**Background**

Garden cafés, beach hire firms and private gardens want a folding deck chair: an armless reclining chair with a slung cloth seat, set out in the morning and stacked away at night. Hire staff carry two at a time and store them in racks. The chairs stay out all season in sun and rain. We are a small furniture workshop working in solid wood and expect to sell 2,000 a year, made in batches.

**Goals**

- Carry one adult of up to 110 kg (1,100 N) in every setting, also when sitting on the front edge to get up.
- Take a static proof load of 1,600 N without breaking.
- Offer at least three back settings, spread over at least 10 degrees. The empty chair is reset without tools, with a hand force of no more than 30 N.
- Leave at least 400 mm between hard parts at the seat.
- Fold with the cover left on, with no loose parts to lose.
- Let the owner take the cover off by hand for washing.

**Constraints**

- Overall width: 650 mm at most, to suit the rack bays.
- Folded: 1,500 mm long and 110 mm thick at most, measured over the frame without the slack cloth.
- Mass: 7 kg at most.
- It must still fold freely when damp, and its metal parts must resist rust for outdoor use.
- Factory cost: 45 euros at most, with materials and labour.
- There is no money for moulds or for a machine bought for this product.
- Our sewing bench can only sew straight seams in cloth that lies flat.

## Design

**Three settings without a loose pin**

Two long frames crossed in an X, with the cloth slung between their upper ends, give a seat and back that fold flat. The sitter's weight tries to close the X, so something must hold it open at three angles. Two separate stays with pins would do it, but the pins get lost, and the two sides can be set unequally and twist the frame. I choose one U-shaped prop. It hangs from the back frame, and its cross bar drops into notches on both seat rails at once. Weight alone holds it there, which is not enough when the open chair is lifted.

The prop pivot is 440 mm up the back rail from the main pivot, and the bar is 420 mm from the prop pivot. Notches 333, 453 and 573 mm behind the main pivot put the back rails at about 42, 36 and 30 degrees to the floor.

**Three frames side by side**

The seat frame nests inside the back frame, and the prop goes outside both. Inside the back rails its arms would hit the bars that carry the cloth at the head. Outside, it swings right round the head: the rail ends 399 mm from the prop pivot, and the bar's near side passes at 408 mm.

Across the width there are six thicknesses of 22 mm and four gaps of 3 mm. At 590 mm overall that leaves 446 mm between the seat rails.

The front stretcher cannot sit between the back rails, because the seat rails need that space when folded. It lies across their rear edges instead. The front batten of the cover lands on it 2.4 degrees short of flat, and I accept that.

**Where the wood is thinnest**

I work out the front-edge case first. In the upright setting the prop carries (1,100 × 298 + 45 × 574) / 314 = 1,126 N, or about 560 N an arm. Each main pivot carries half of 1,126 + 1,100 − 45, about 1,090 N.

In the middle setting each front foot pushes up with 518 N, 362 mm ahead of the main pivot. That is 188 N m in the back rail. A 45 × 22 mm rail, less its hole and rounded edges, sees 26 MPa. A 30 mm rail would see at least 57 MPa, and 83 MPa at the proof load.

The notches are worse. With the sitter's weight about 180 mm behind the main pivot in the upright setting, each rear foot carries some 310 N. Of that, 280 N acts square to the rail, 310 mm behind the first notch: 87 N m. A notch 15 mm deep leaves 30 × 22 mm of wood and about 27 MPa, or 39 MPa at the proof load. A 40 mm rail, or a notch 20 mm deep, would leave 25 mm and see 39 MPa, which is too much for a load left on for long, and 57 MPa at the proof load. The arms are 45 mm deep too, to keep to one stock.

Damp beech breaks at about 65 MPa and damp pine at about 45. Pine would be as hard pressed in these rails as beech in 40 mm ones, so pine is out. Teak would stand the weather better, but the cost target rules it out. I use beech with clear varnish, and straight, clear grain for the seat rails.

Each notch has a square rear wall, which takes the thrust, and an 8 degree ramp in front, which leads the bar down. The ramp runs up to the notch in front, and the first one is as long. At 15 degrees it would leave 48 mm of flat between notches, where a bar let go may stay. The last ramp leaves about 5 mm of wood over the rear bar's mortise. The notch is 25 mm wide for a 24 mm bar.

**Pivots that live in the rain**

A plain M6 bolt would bear on the wood with its thread. I use M6 sleeve nuts, so both rails turn on a smooth 8 mm barrel: 1,090 / (8 × 17.5) = 7.8 MPa on average. A countersunk bolt seats on the barrel's end, not on the wood, which leaves 2.25 mm of end play before varnish. The 39.5 mm of beech in the grip swells about 0.7 mm for four points of moisture, so the play lasts for nearly twelve. With no clamping to hold the thread, the bolts come with an adhesive locking patch. They are tightened to 2.5 N m only, because from about 3.5 N m the bolt's cone spreads the barrel's mouth. A 1.5 mm nylon washer runs in each 3 mm gap. A 2.5 mm one would leave 1.25 mm of play, which is used up at about six points, and a wet season adds more.

**A cover that comes off by hand**

A cloth sewn round a single fixed bar puts the whole pull on the seam and cannot be removed. So each end of the frame has two parallel bars with a 16 mm slot between them. The cloth wraps round both and passes into the slot. Its end is a sleeve that holds a loose 32 × 20 mm batten, which cannot pass the slot either way up. Friction round the bars relieves the seam. The rails shut the batten in endways until the sleeve is pulled clear of them.

The sewing bench decides the rest. The cover is a plain polyester rectangle, 412 mm wide over its bound edges, with straight sleeve seams and no shaped seat. A woven label, sewn behind one edge, is to warn users to fold the chair before they carry it; in the model it is still blank.

**Making 2,000 a year**

Cost decides the sections. Rails and arms share 45 × 22 mm planed stock, and six cross bars share 40 × 20 mm. Five of these are only sawn to length and glued at full section into 15 mm deep mortises, with no tenons to cut. The mortise floors set the widths of the back and seat frames. The mortise corners have a 4.1 mm radius, which an 8 mm router cutter can make. The rails are routed, and the prop bar is dowel with turned ends. Sleeve nuts, bolts, washers, wood screws and binding tape are bought.

Assembly order:

1. Glue the head bars between the back rails, then glue and screw the stretcher across them.
2. Glue the seat frame, slide it into the back frame, and fit washers, sleeve nuts and bolts.
3. Glue the prop bar into its arms, lock each end with a screw, and hang the prop outside the back frame.
4. Thread the sewn cover and slide in the battens. Leave the locking patches to cure for 24 hours.

**Against the brief**

- 110 kg in every setting, and 1,600 N: missed on the front edge in the lowest setting, where the chair is close to tipping. The strength is to be tested. The calculated worst stress in the rails is 27 MPa, and 39 MPa at proof, against about 65 for damp beech. The front bar may have less in hand: with the load at its middle it sees 1,100 × 446 / 4 = 123 N m and 48 MPa, or 70 MPa at proof. A sitter spreads the load; how far has to be worked out, and the bar made thicker if that is not enough.
- Three settings over 10 degrees: met, with nearly 12 degrees.
- Hand force of 30 N: to be tested. I estimate 12 N to tip the back and 9 N to lift the prop.
- 400 mm between hard parts: met, 446 mm.
- Width 650 mm: met, 590 mm.
- Folded 1,500 × 110 mm: met, 1,338 × 88 mm, with the prop beyond the head.
- Mass 7 kg: met in the model, about 6.4 kg. The timber is 8.43 litres × 0.72 = 6.1 kg, and cloth and metal add the rest. Longer back rails will add to that, so the changed chair must be weighed.
- Folds with the cover on, no loose parts: met. The folded cloth has about 20 mm to spare, and the rails shut the battens in.
- Cover off by hand: to be tested for ease.
- Folds freely when damp: to be tested. The 2.25 mm of play lasts for nearly twelve points of moisture, and a chair soaked by rain must show whether that is enough.
- Rust: zinc-plated pivots and stainless screws; to be tested outdoors.
- Out all season in sun and rain: not shown. Beech rots easily, the glue must be waterproof, and varnish, joints and cloth need a season's trial.
- 45 euros: not costed; materials and labour must be added up before release. Beech, the shared sections, the plain sawn bars and the flat cover serve it.
- No moulds or new machine, flat straight seams: met.

Some weak spots remain. A load on the front bar stands only 29 mm inside the front feet in the lowest setting, so the chair is close to tipping there. The back rails must reach further forward; how far has to be worked out, with their bending. A prop bar let go on a ramp, or on the flat that is left ahead of the first one, may stay there, so the user must see it seated. A test must show the bar sliding home from both. Nothing but its weight keeps it in when the open chair is lifted, so the chair can fold on the carrier's hands, and only the label is to warn of it. That stays open: the prop needs a catch that keeps its bar in the notches, and the model has none yet. The stretcher's screws are 11 mm from its ends. Friction alone centres the cloth, and plain canvas holds water. The bolt lock has yet to be proved over many folds, and so have the stretcher's ends and the cloth's grip in use.

The longer reach of the back rails is not in the model below yet. It holds up the chair's release, because someone could be hurt, and so do the catch and the test of the ramps.

design.py (build123d, millimetres) builds the pieces and their assembly, and ends with product, the parts list, where each made piece names the folder of its shop programs. Its other words: bodies: what moves as one, the first standing still; joins: how the copies of a body hold; joints: a tree, each at 0 in the pose drawn; after: joints that move first; holds_by: the pair that keeps a setting, or hand, or load; lifted: off the floor for this move; stops: copies that meet at the end of a range; order: each copy with the way it comes from, and how far; show: about six seconds of the product at work; along: threaded on before the wire is fixed; prop: only held or worked on; slings: cloth or cord fast to two bodies; seat: steadied by a rider; in_place: wound, tied or threaded where it sits; carries: the load of its use; yearly: how many are made in a year; spec: the ratings, loads, sizes and flows of such a product.

FILE: design.py
"""Folding deck chair: three nested beech frames and a cloth sling."""
from math import acos, asin, atan2, degrees, radians, tan

from build123d import *


# Timber. Rails and arms lie along x with their pivot at the origin; bars lie along z.
RAIL_W, RAIL_T = 45, 22
BAR_W, BAR_T = 40, 20
EDGE_R, CORNER_R = 4, 5
WIDTH, FRAME_GAP = 590, 3
PROP_SPAN = WIDTH - 2 * RAIL_T
BACK_SPAN = PROP_SPAN - 2 * (RAIL_T + FRAME_GAP)
SEAT_SPAN = BACK_SPAN - 2 * (RAIL_T + FRAME_GAP)
STRETCHER_L = BACK_SPAN + 2 * RAIL_T
MORTISE_DEPTH, GLUE_PLAY = 15, 0.2  # the bars go in at their full section and seat on the mortises' floors
MORTISE_W, MORTISE_T, MORTISE_R = BAR_W + GLUE_PLAY, BAR_T + GLUE_PLAY, EDGE_R + GLUE_PLAY / 2
SLOT = 16  # between the paired bars that hold the sling
PAIR = [Vector(side * (SLOT + BAR_W) / 2, 0) for side in (-1, 1)]

# Back frame
BACK_FOOT, BACK_HEAD, PROP_PIVOT = 449, 839, 440
TOE, FOOT_BEVEL = 17, 35
HEAD_SLOT = Vector(737, 0)
HEAD_MORTISES = [HEAD_SLOT + p for p in PAIR]
HEAD_BAR_L = BACK_SPAN + 2 * MORTISE_DEPTH
STRETCHER_AT = -312
SCREW_D, SCREW_L, SCREW_HEAD = 3.5, 40, 7  # countersunk wood screws
SCREW_HOLE, SCREW_SINK, PILOT_D, PILOT_DEPTH = 3.7, 7.2, 2.5, 24
SCREW_ROW = (-9, 9)
SCREW_PLACES = [Vector(x, -BAR_T / 2, side * (BACK_SPAN + RAIL_T) / 2) for side in (-1, 1) for x in SCREW_ROW]

# Seat frame
SEAT_KNEE, SEAT_FOOT = 398, 648
KNEE_SLOT, REAR_BAR = Vector(-307, 0), Vector(500, 0)
SEAT_MORTISES = [KNEE_SLOT + p for p in PAIR] + [REAR_BAR]
SEAT_BAR_L = SEAT_SPAN + 2 * MORTISE_DEPTH
NOTCH_COUNT, NOTCH_FIRST, NOTCH_PITCH = 3, 333, 120
NOTCH_W, NOTCH_DEPTH, NOTCH_LIP_R, NOTCH_RAMP = 25, 15, 2, 8  # each ramp runs up to the notch in front
NOTCHES = [Vector(NOTCH_FIRST + i * NOTCH_PITCH, (RAIL_W + NOTCH_W) / 2 - NOTCH_DEPTH) for i in range(NOTCH_COUNT)]

# Prop
PROP_TOP, PROP_REACH, PROP_END, PROP_BAR_D = 35, 420, 449, 24
PEG_D, PEG_PLAY, PEG_CHAMFER = 20, 0.1, 0.5  # the bar's round tenons pass right through the arms, each locked by a screw from the arm's end
PEG_SCREW_DEPTH = SCREW_L + 2

# Pivots: both rails turn on the plain barrel of an M6 sleeve nut. An ISO 10642 bolt is seated lightly on the barrel's end,
# and is locked by the adhesive patch that it is bought with, which needs no preload.
BOLT_D, BOLT_L, BOLT_HEAD, BOLT_SINK, BOLT_KEY, KEY_DEPTH = 6, 16, 13.4, 13.5, 4, 2.5
BOLT_TORQUE = 2.5  # N m, by torque driver: from 3.5 the bolt's cone spreads the barrel's mouth
BARREL_D, BARREL_L, BARREL_THREAD, BARREL_SINK, PIVOT_HOLE = 8, 40, 14, 7, 8.2
NUT_HEAD_D, NUT_HEAD_T, RECESS_D, RECESS_DEPTH = 15, 2, 16, 4.5  # the recess leaves 0.7 under the head for the beech to swell
SPACER_D, SPACER_BORE, SPACER_T = 18, 8.4, 1.5  # nylon, runs with 1.5 of play between the frames, for damp beech to swell

# Sling
SLING_W, CLOTH_T, PLY_GAP = 412, 0.5, 0.1
HEM_W, TAPE_T, SQUEEZE = 10, 0.4, 0.1  # the turns are drawn tight, and squeeze the tape on the bars
HEM_T, BODY_W = CLOTH_T + 2 * TAPE_T, SLING_W - 2 * TAPE_T
# The cloth hangs in one arc about this centre (depth, height), a little full, to leave 20 to spare when the chair is folded
SAG_CENTRE, SAG_R = Vector(30, 729), 400
BATTEN_W, BATTEN_T, BATTEN_R, BATTEN_PLAY = 32, 20, 3, 1.5
BATTEN_L, HEAD_BATTEN_L = SEAT_SPAN - BATTEN_PLAY, BACK_SPAN - BATTEN_PLAY
BATTEN_AT = Vector(0, -(BAR_T + BATTEN_T) / 2 - HEM_T + SQUEEZE)  # from the middle of the slot
LABEL_L, LABEL_W, LABEL_T, LABEL_AT = 56, 26, 1, 137

# Inner and outer face of a left-hand rail
INNER = Plane.XY.offset(RAIL_T / 2)
OUTER = Plane(origin=(0, 0, -RAIL_T / 2), x_dir=(1, 0, 0), z_dir=(0, 0, -1))
UPRIGHT = (Align.CENTER, Align.CENTER, Align.MIN)


def polar(length, angle):
    return Vector(length, 0).rotate(Axis.Z, angle)


def heading(v):
    return degrees(atan2(v.Y, v.X))


def stance(notch):
    """With the prop bar in a notch: the angle from seat frame to back frame, and from back frame to prop."""
    bar = notch - Vector(0, (NOTCH_W - PROP_BAR_D) / 2)
    spread = heading(bar) + degrees(acos((PROP_PIVOT**2 + bar.length**2 - PROP_REACH**2) / (2 * PROP_PIVOT * bar.length)))
    return spread, heading(bar - polar(PROP_PIVOT, spread)) - spread


# The frames in side view: prop in the first notch, rounded toe and heel on the floor
SPREAD, PROP_ANGLE = stance(NOTCHES[0])
TOE_CENTRE = Vector(CORNER_R - BACK_FOOT, RAIL_W / 2 - TOE + CORNER_R * tan(radians(45 - FOOT_BEVEL / 2)))
HEEL_CENTRE = Vector(SEAT_FOOT - CORNER_R, CORNER_R - RAIL_W / 2)
SEAT_ANGLE = -heading(HEEL_CENTRE - TOE_CENTRE.rotate(Axis.Z, SPREAD))
BACK_ANGLE = SEAT_ANGLE + SPREAD
SEAT = Pos(0, CORNER_R - HEEL_CENTRE.rotate(Axis.Z, SEAT_ANGLE).Y) * Rot(Z=SEAT_ANGLE)
BACK = SEAT * Rot(Z=SPREAD)
PROP = BACK * Pos(PROP_PIVOT, 0) * Rot(Z=PROP_ANGLE)


def end_turns():
    """The corners (centre, radius; negative clockwise) that the cloth passes at one end, from the middle of the slot."""
    # The sling goes round both bars and the batten and into the slot. There its end is turned back round the batten
    # as a sleeve, and sewn to itself with two rows over the width of the inner bar
    bar, batten, ply = EDGE_R + HEM_T / 2 - SQUEEZE, BATTEN_R + HEM_T / 2, HEM_T + PLY_GAP
    near, far, face = SLOT / 2 + EDGE_R, SLOT / 2 + BAR_W - EDGE_R, BAR_T / 2 - EDGE_R
    side = BATTEN_W / 2 - BATTEN_R
    top, low = (BATTEN_AT.Y + s * (BATTEN_T / 2 - BATTEN_R) for s in (1, -1))
    wrap = [(-far, face, -bar - 2 * ply), (-near, face, -bar - 2 * ply), (far, face, -bar), (far, -face, -bar), (side, low, -batten - ply),
            (-side, low, -batten - ply), (-far, -face, -bar), (-far, face, -bar), (-near, face, -bar)]
    sleeve = [(-near, -face, -bar), (-side, top, batten), (-side, low, batten), (side, low, batten), (side, top, batten), (near, -face, -bar)]
    lap = [(-near, face, bar + ply), (-far, face + bar + ply, 0)]
    return [(Vector(x, y), r) for x, y, r in wrap + sleeve + lap]


# The cloth's middle runs from head to knee round these circles.
HEAD_END, KNEE_END = BACK * Pos(HEAD_SLOT), SEAT * Pos(KNEE_SLOT) * Rot(Y=180)
HEAD_TURNS, KNEE_TURNS = ([((end * Pos(centre)).position, -r) for centre, r in end_turns()] for end in (HEAD_END, KNEE_END))
SLING_TURNS = HEAD_TURNS[::-1] + [(SAG_CENTRE, -SAG_R)] + KNEE_TURNS
BACKREST = len(HEAD_TURNS) - 1  # the straight run below the head bars


def runs(turns, left=0):
    """The straight runs from circle to circle, at a distance to the left of the cloth's middle."""
    found = []
    for (a, ra), (b, rb) in zip(turns, turns[1:]):
        outward = heading(b - a) - degrees(asin((rb - ra) / (b - a).length)) - 90
        found.append((a + polar(ra - left, outward), b + polar(rb - left, outward)))
    return found


def strip(thickness, width):
    """A band that follows the sling."""
    faces = [runs(SLING_TURNS, side * thickness / 2) for side in (-1, 1)]
    with BuildPart() as band:
        with BuildSketch():
            with BuildLine():
                for face in faces:
                    for run in face:
                        Line(*run)
                    for (start, end), (onward, _) in zip(face, face[1:]):
                        TangentArc(end, onward, tangent=end - start)
                Line(*(face[0][0] for face in faces))
                Line(*(face[-1][1] for face in faces))
            make_face()
        extrude(amount=width / 2, both=True)
    return band.part


def rail_ends(start, end, bevelled=False):
    """The corners of a rail's two ends, clockwise."""
    h = RAIL_W / 2
    foot = [(start + (RAIL_W - TOE) / tan(radians(FOOT_BEVEL)), -h), (start, h - TOE)] if bevelled else [(start, -h)]
    return [*foot, (start, h)], [(end, h), (end, -h)]


BACK_ENDS = rail_ends(-BACK_FOOT, BACK_HEAD, bevelled=True)
SEAT_ENDS = rail_ends(-SEAT_KNEE, SEAT_FOOT)
PROP_ENDS = rail_ends(-PROP_TOP, PROP_END)


def rail_blank(ends):
    with BuildPart() as blank:
        with BuildSketch() as outline:
            Polygon(*ends[0], *ends[1], align=None)
            fillet(outline.vertices(), CORNER_R)
        extrude(amount=RAIL_T / 2, both=True)
        fillet(blank.faces().filter_by(Plane.XY).edges(), EDGE_R)
    return blank.part


def make_back_rail_left():
    with BuildPart() as rail:
        add(rail_blank(BACK_ENDS))
        with BuildSketch(INNER):
            with Locations(HEAD_MORTISES):
                RectangleRounded(MORTISE_W, MORTISE_T, MORTISE_R)
        extrude(amount=-MORTISE_DEPTH, mode=Mode.SUBTRACT)
        with Locations(OUTER):
            CounterSinkHole(PIVOT_HOLE / 2, BOLT_SINK / 2, counter_sink_angle=90)
        with Locations(INNER * Pos(PROP_PIVOT, 0)):
            CounterBoreHole(PIVOT_HOLE / 2, RECESS_D / 2, RECESS_DEPTH)
        with Locations([Plane.XZ.offset(RAIL_W / 2) * Pos(STRETCHER_AT + x, 0) for x in SCREW_ROW]):
            Hole(PILOT_D / 2, PILOT_DEPTH)
    return rail.part


def make_back_rail_right():
    return mirror(make_back_rail_left(), Plane.XY)


# A notch, about the centre of its round floor: a ramp leads the bar down from the front, and a square wall stops it.
NOTCH_R = NOTCH_W / 2
NOTCH_EDGE = NOTCH_DEPTH - NOTCH_R
RAMP_FOOT = polar(NOTCH_R, -90 - NOTCH_RAMP)
RAMP_TOP = Vector(RAMP_FOOT.X - (NOTCH_EDGE - RAMP_FOOT.Y) / tan(radians(NOTCH_RAMP)), NOTCH_EDGE)


def notch_outline():
    with BuildSketch() as notch:
        with BuildLine():
            FilletPolyline((NOTCH_R, 0), (NOTCH_R, NOTCH_EDGE), (NOTCH_W, NOTCH_EDGE), radius=NOTCH_LIP_R)
            Polyline((NOTCH_W, NOTCH_EDGE), (NOTCH_W, NOTCH_W), (RAMP_TOP.X, NOTCH_W), RAMP_TOP, RAMP_FOOT)
            RadiusArc(RAMP_FOOT, (NOTCH_R, 0), -NOTCH_R)
        make_face()
    return notch.sketch


def make_seat_rail_left():
    with BuildPart() as rail:
        add(rail_blank(SEAT_ENDS))
        with BuildSketch(INNER):
            with Locations(SEAT_MORTISES):
                RectangleRounded(MORTISE_W, MORTISE_T, MORTISE_R)
        extrude(amount=-MORTISE_DEPTH, mode=Mode.SUBTRACT)
        with BuildSketch():
            with Locations(NOTCHES):
                add(notch_outline())
        extrude(amount=RAIL_T, both=True, mode=Mode.SUBTRACT)
        with Locations(INNER):
            CounterBoreHole(PIVOT_HOLE / 2, RECESS_D / 2, RECESS_DEPTH)
    return rail.part


def make_seat_rail_right():
    return mirror(make_seat_rail_left(), Plane.XY)


def make_prop_arm():
    with BuildPart() as arm:
        add(rail_blank(PROP_ENDS))
        with Locations(OUTER):
            CounterSinkHole(PIVOT_HOLE / 2, BOLT_SINK / 2, counter_sink_angle=90)
        with Locations((PROP_REACH, 0)):
            Hole(PEG_D / 2)
        with Locations(Plane.YZ.offset(PROP_END)):
            CounterSinkHole(SCREW_HOLE / 2, SCREW_SINK / 2, PEG_SCREW_DEPTH, counter_sink_angle=90)
    return arm.part


def planed_bar(length, width=BAR_W, thickness=BAR_T, radius=EDGE_R):
    with BuildPart() as bar:
        with BuildSketch():
            RectangleRounded(width, thickness, radius)
        extrude(amount=length / 2, both=True)
    return bar.part


def make_head_bar():
    return planed_bar(HEAD_BAR_L)


def make_seat_bar():
    return planed_bar(SEAT_BAR_L)


def make_foot_stretcher():
    with BuildPart() as stretcher:
        add(planed_bar(STRETCHER_L))
        with Locations([Pos(place) * Rot(X=90) for place in SCREW_PLACES]):
            CounterSinkHole(SCREW_HOLE / 2, SCREW_SINK / 2, counter_sink_angle=90)
    return stretcher.part


def make_prop_bar():
    with BuildPart() as bar:
        Cylinder((PEG_D - PEG_PLAY) / 2, WIDTH)
        chamfer(bar.edges().filter_by(GeomType.CIRCLE), PEG_CHAMFER)
        Cylinder(PROP_BAR_D / 2, PROP_SPAN)
        with Locations([Pos(Z=side * (WIDTH - RAIL_T) / 2) * Rot(Y=90) for side in (-1, 1)]):
            Hole(PILOT_D / 2)
    return bar.part


def make_batten():
    # Lies loose in the sling's sleeve: too wide for the slot, and shut in endways by the rails
    return planed_bar(BATTEN_L, BATTEN_W, BATTEN_T, BATTEN_R)


def make_head_batten():
    # The same behind the head bars
    return planed_bar(HEAD_BATTEN_L, BATTEN_W, BATTEN_T, BATTEN_R)


def make_sling():
    # One plain rectangle of cloth; the stitches of its sleeves and edges are left out
    return strip(CLOTH_T, BODY_W)


def make_binding_left():
    # The hem is a woven tape, folded over the sling's edge from end to end and sewn on while the cloth lies flat
    with BuildPart() as binding:
        with Locations((0, 0, (HEM_W - SLING_W) / 2)):
            add(strip(HEM_T, HEM_W))
        add(make_sling(), mode=Mode.SUBTRACT)
    return binding.part


def make_binding_right():
    return mirror(make_binding_left(), Plane.XY)


def make_label():
    # A plain tab, sewn behind the right hem
    with BuildPart() as label:
        Box(LABEL_L, LABEL_W, LABEL_T, align=UPRIGHT)
    return label.part


def countersunk(d, length, head):
    with BuildPart() as screw:
        with BuildSketch(Plane.XZ):
            Polygon((0, 0), (0, -length), (d / 2, -length), (d / 2, (d - head) / 2), (head / 2, 0), align=None)
        revolve()
    return screw.part


def make_bolt():
    with BuildPart() as bolt:
        add(countersunk(BOLT_D, BOLT_L, BOLT_HEAD))
        with BuildSketch():
            RegularPolygon(BOLT_KEY / 2, 6, major_radius=False)
        extrude(amount=-KEY_DEPTH, mode=Mode.SUBTRACT)
    return bolt.part


def make_wood_screw():
    return countersunk(SCREW_D, SCREW_L, SCREW_HEAD)


def make_spacer():
    with BuildPart() as spacer:
        Cylinder(SPACER_D / 2, SPACER_T, align=UPRIGHT)
        Hole(SPACER_BORE / 2)
    return spacer.part


def make_sleeve_nut():
    with BuildPart() as nut:
        Cylinder(NUT_HEAD_D / 2, NUT_HEAD_T, align=UPRIGHT)
        with BuildSketch():
            Circle(BARREL_D / 2)
        extrude(amount=-BARREL_L)
        with Locations(Pos(Z=-BARREL_L) * Rot(X=180)):
            CounterSinkHole(BOLT_D / 2, BARREL_SINK / 2, BARREL_THREAD, counter_sink_angle=90)
        with BuildSketch(Plane.XY.offset(NUT_HEAD_T)):
            RegularPolygon(BOLT_KEY / 2, 6, major_radius=False)
        extrude(amount=-KEY_DEPTH, mode=Mode.SUBTRACT)
    return nut.part


if __name__ == "__main__":
    side_view = Plane.YZ.location
    back, seat, prop = (side_view * frame for frame in (BACK, SEAT, PROP))
    back_out, seat_out, prop_out = ((span + RAIL_T) / 2 for span in (BACK_SPAN, SEAT_SPAN, PROP_SPAN))
    stretcher = back * Pos(STRETCHER_AT, -(RAIL_W + BAR_T) / 2)
    # Each pivot starts on an outer face and points inward: main left, main right, prop left, prop right.
    pivots = [frame * Rot(X=turn) * Pos(Z=-span / 2 - RAIL_T) for frame, span in ((back, BACK_SPAN), (prop, PROP_SPAN)) for turn in (0, 180)]
    nut_head = (BOLT_HEAD - BARREL_SINK) / 2 + BARREL_L
    top, foot = runs(SLING_TURNS, HEM_T / 2)[BACKREST]
    label = side_view * Pos(top) * Rot(Z=heading(foot - top)) * Pos(LABEL_AT, 0, (SLING_W + LABEL_W) / 2 - HEM_W) * Rot(X=-90)
    arm, head_bar, seat_bar = make_prop_arm(), make_head_bar(), make_seat_bar()
    bolt, spacer, nut, screw = make_bolt(), make_spacer(), make_sleeve_nut(), make_wood_screw()
    assembly = Compound(children=[
        back * Pos(Z=-back_out) * make_back_rail_left(),  # Back rail left-1
        back * Pos(Z=back_out) * make_back_rail_right(),  # Back rail right-1
        *[back * Pos(place) * head_bar for place in HEAD_MORTISES],  # Head bar
        stretcher * make_foot_stretcher(),  # Foot stretcher-1
        *[stretcher * Pos(place) * Rot(X=90) * screw for place in SCREW_PLACES],  # Wood screw
        seat * Pos(Z=-seat_out) * make_seat_rail_left(),  # Seat rail left-1
        seat * Pos(Z=seat_out) * make_seat_rail_right(),  # Seat rail right-1
        *[seat * Pos(place) * seat_bar for place in SEAT_MORTISES],  # Seat bar
        *[prop * Rot(X=turn) * Pos(Z=-prop_out) * arm for turn in (0, 180)],  # Prop arm
        prop * Pos(PROP_REACH, 0) * make_prop_bar(),  # Prop bar-1
        *[prop * Pos(PROP_END, 0, side * prop_out) * Rot(Y=90) * screw for side in (-1, 1)],  # Wood screw
        *[pivot * Rot(X=180) * bolt for pivot in pivots],  # Bolt
        *[pivot * Pos(Z=RAIL_T) * spacer for pivot in pivots],  # Spacer
        *[pivot * Pos(Z=nut_head) * nut for pivot in pivots],  # Sleeve nut
        side_view * make_sling(),  # Sling-1
        side_view * make_binding_left(),  # Binding left-1
        side_view * make_binding_right(),  # Binding right-1
        label * make_label(),  # Label-1
        side_view * KNEE_END * Pos(BATTEN_AT) * make_batten(),  # Batten-1
        side_view * HEAD_END * Pos(BATTEN_AT) * make_head_batten(),  # Head batten-1
    ])


LEFT, RIGHT = [-1, 0, 0], [1, 0, 0]


def copies(name, *numbers):
    return [f"{name}-{n}" for n in numbers]


def way(angle, length=1):
    """A direction in side view, as the product's x, y, z."""
    return [0, polar(length, angle).X, polar(length, angle).Y]


def frame_steps(left, bars, right):
    return [{"put": [left]}, {"put": bars, "from": RIGHT, "travel": 30}, {"put": [right], "from": RIGHT, "travel": 30}]


def pivot_steps(left, right):
    steps = [{"put": copies("Spacer", left, right), "from": way(BACK_ANGLE + 90), "travel": 80}]
    for n, outside, inside in ((left, LEFT, RIGHT), (right, RIGHT, LEFT)):
        steps += [{"put": [f"Sleeve nut-{n}"], "from": inside, "travel": 50},
                  {"put": [f"Bolt-{n}"], "from": outside, "travel": 30, "note": f"tighten to {BOLT_TORQUE} N m and no more; the patch cures in 24 h"}]
    return steps


LIFT, FOLDED, OVERTURNED = -5, 65, -100  # seat frame: prop just out of its notches, 2.4 short of flat, and swung the other way
PROP_FORWARD, STOWED, PROP_OVER = -7.1, -PROP_ANGLE, 308  # prop: on the seat rails, round the head, and right over it
LOW_SPREAD, LOW_PROP = stance(NOTCHES[-1])
SLING_PLAY = (SEAT_SPAN - SLING_W) / 2
SITTER = 1100  # newtons: 110 kg
FRONT_EDGE = (SEAT * Pos(SEAT_MORTISES[0]) * Pos(0, BAR_T / 2)).position
WOODEN = ["Back rail left", "Back rail right", "Head bar", "Foot stretcher", "Seat rail left", "Seat rail right", "Seat bar", "Prop arm", "Prop bar", "Batten", "Head batten"]
BINDINGS, BATTENS = ["Binding left-1", "Binding right-1"], ["Batten-1", "Head batten-1"]

product = {
    "name": "Folding deck chair",
    "yearly": 2000,
    "pieces": {
        **{name: {"folder": name.lower().replace(" ", "_"), "material": "beech", "finish": "beech"} for name in WOODEN},
        "Sling": {"folder": "sling", "material": "fabric", "finish": "#cbb08a fabric"},
        **{f"Binding {hand}": {"bought": f"polyester binding tape 20 x 0.4, {hand} edge", "material": "fabric", "finish": "#c4a67e fabric"} for hand in ("left", "right")},
        "Label": {"folder": "label", "material": "fabric", "finish": "#20202c fabric"},
        "Bolt": {"bought": f"ISO10642 M{BOLT_D}x{BOLT_L} with adhesive locking patch DIN 267-27", "finish": "zinc steel"},
        "Sleeve nut": {"bought": "flat-head sleeve nut M6, barrel 8 x 40", "material": "cold-heading steel C10C", "finish": "zinc steel",
                       "threads": [{"male": False, "d": BOLT_D, "pitch": 1, "from": [0, 0, -BARREL_L], "to": [0, 0, BARREL_THREAD - BARREL_L]}]},
        "Spacer": {"bought": f"nylon washer {SPACER_BORE} x {SPACER_D} x {SPACER_T}", "material": "PA6", "finish": "white plastic"},
        "Wood screw": {"bought": f"WOOD {SCREW_D}x{SCREW_L}", "material": "stainless steel 304", "finish": "stainless steel"},
    },
    "bodies": {
        "back": ["Back rail left-1", "Back rail right-1"],
        "seat": ["Seat rail left-1", "Seat rail right-1", *copies("Seat bar", 1, 2, 3), "Batten-1"],
        "prop": ["Prop bar-1", *copies("Prop arm", 1, 2), *copies("Wood screw", 5, 6), *copies("Bolt", 3, 4), *copies("Sleeve nut", 3, 4), *copies("Spacer", 3, 4)],
        "cloth": ["Sling-1", *BINDINGS, "Label-1"],
    },
    "joins": [
        *[[bar, f"Back rail {hand}-1", "glue"] for bar in [*copies("Head bar", 1, 2), "Foot stretcher-1"] for hand in ("left", "right")],
        *[[bar, f"Seat rail {hand}-1", "glue"] for bar in copies("Seat bar", 1, 2, 3) for hand in ("left", "right")],
        *[["Prop bar-1", arm, "glue"] for arm in copies("Prop arm", 1, 2)],
        *[[binding, "Sling-1", "sew"] for binding in BINDINGS],
        ["Label-1", "Binding right-1", "sew"],
    ],

    # The chair is lifted only to fold it. To recline it, the back is tipped forward and lowered with all feet on the floor
    "joints": [
        {"name": "fold", "type": "hinge", "on": "back", "moves": "seat", "at": [0, 0, SEAT.position.Y], "axis": RIGHT,
         "range": [OVERTURNED, FOLDED], "after": {"prop": STOWED}, "lifted": True, "holds_by": ["Prop bar-1", "Seat rail left-1"]},
        {"name": "prop", "type": "hinge", "on": "back", "moves": "prop", "at": [0, PROP.position.X, PROP.position.Y], "axis": RIGHT,
         "range": [PROP_FORWARD, PROP_OVER], "after": {"fold": LIFT}, "holds_by": ["Prop bar-1", "Seat rail right-1"]},
        # Nothing fixes the sling sideways: it is centred by hand between the seat rails, and the friction of its turns round the bars keeps it there
        {"name": "centring", "type": "slide", "on": "back", "moves": "cloth", "at": [0, HEAD_END.position.X, HEAD_END.position.Y], "axis": RIGHT,
         "range": [-SLING_PLAY, SLING_PLAY], "holds_by": ["Binding left-1", "Head bar-2"]},
    ],

    # Folded, the knee batten lands on the stretcher with two plies of the sling's bound edges between them
    # Swung right over, the prop bar lands on sling and rails together
    "stops": [{"joint": "fold", "at": FOLDED, "between": ["Batten-1", "Foot stretcher-1"]},
              {"joint": "fold", "at": OVERTURNED, "between": ["Seat rail left-1", "Foot stretcher-1"]},
              {"joint": "prop", "at": PROP_FORWARD, "between": ["Prop bar-1", "Seat rail left-1"]},
              {"joint": "prop", "at": PROP_OVER, "between": ["Prop bar-1", "Seat rail left-1"]},
              {"joint": "centring", "at": -SLING_PLAY, "between": ["Binding left-1", "Seat rail left-1"]},
              {"joint": "centring", "at": SLING_PLAY, "between": ["Binding right-1", "Seat rail right-1"]}],
    "slings": [[cloth, "back", "seat"] for cloth in ("Sling-1", *BINDINGS)],
    "order": [
        *frame_steps("Back rail left-1", copies("Head bar", 1, 2), "Back rail right-1"),
        {"put": ["Foot stretcher-1"], "from": way(BACK_ANGLE - 90), "travel": 30},
        {"put": copies("Wood screw", 1, 2, 3, 4), "from": way(BACK_ANGLE - 90), "travel": 50},
        {"group": "seat frame", "steps": frame_steps("Seat rail left-1", copies("Seat bar", 1, 2, 3), "Seat rail right-1")},
        {"put": ["@seat frame"], "from": way(SEAT_ANGLE + 180), "travel": 1100},
        *pivot_steps(1, 2),
        {"group": "prop frame", "steps": [*frame_steps("Prop arm-1", ["Prop bar-1"], "Prop arm-2"),
                                          {"put": copies("Wood screw", 5, 6), "from": way(BACK_ANGLE + PROP_ANGLE), "travel": 50}]},
        {"put": ["@prop frame"], "path": [way(SEAT_ANGLE + 90, 40), way(0, 400)]},
        *pivot_steps(3, 4),
        {"group": "sewn sling", "steps": [{"put": ["Sling-1"]}, {"put": ["Binding left-1"], "from": LEFT, "travel": 20},
                                          {"put": ["Binding right-1"], "from": RIGHT, "travel": 20}, {"put": ["Label-1"], "from": RIGHT, "travel": 20}]},
        {"put": ["@sewn sling"], "in_place": "threaded"},
        # Each sleeve is pulled slack, clear of the rails, for its batten to slide in, and is then drawn tight
        *[{"put": [batten], "along": "Sling-1"} for batten in BATTENS],
    ],
    "show": [
        {"move": {"fold": LIFT}, "seconds": 0.6},
        {"move": {"prop": LOW_PROP - PROP_ANGLE}, "seconds": 0.8},
        {"move": {"fold": SPREAD - LOW_SPREAD}, "seconds": 1.2},
        {"move": {"fold": SPREAD - LOW_SPREAD + LIFT}, "seconds": 0.6},
        {"move": {"prop": STOWED}, "seconds": 1.4},
        {"move": {"fold": FOLDED}, "seconds": 1.4},
    ],
    "carries": [{"on": ["Sling-1"], "newtons": SITTER}],
    "spec": {"size": [WIDTH, None, None], "loads": [{"on": "Seat bar-1", "newtons": SITTER, "way": [0, 0, -1], "at": [0, FRONT_EDGE.X, FRONT_EDGE.Y]}]},
}
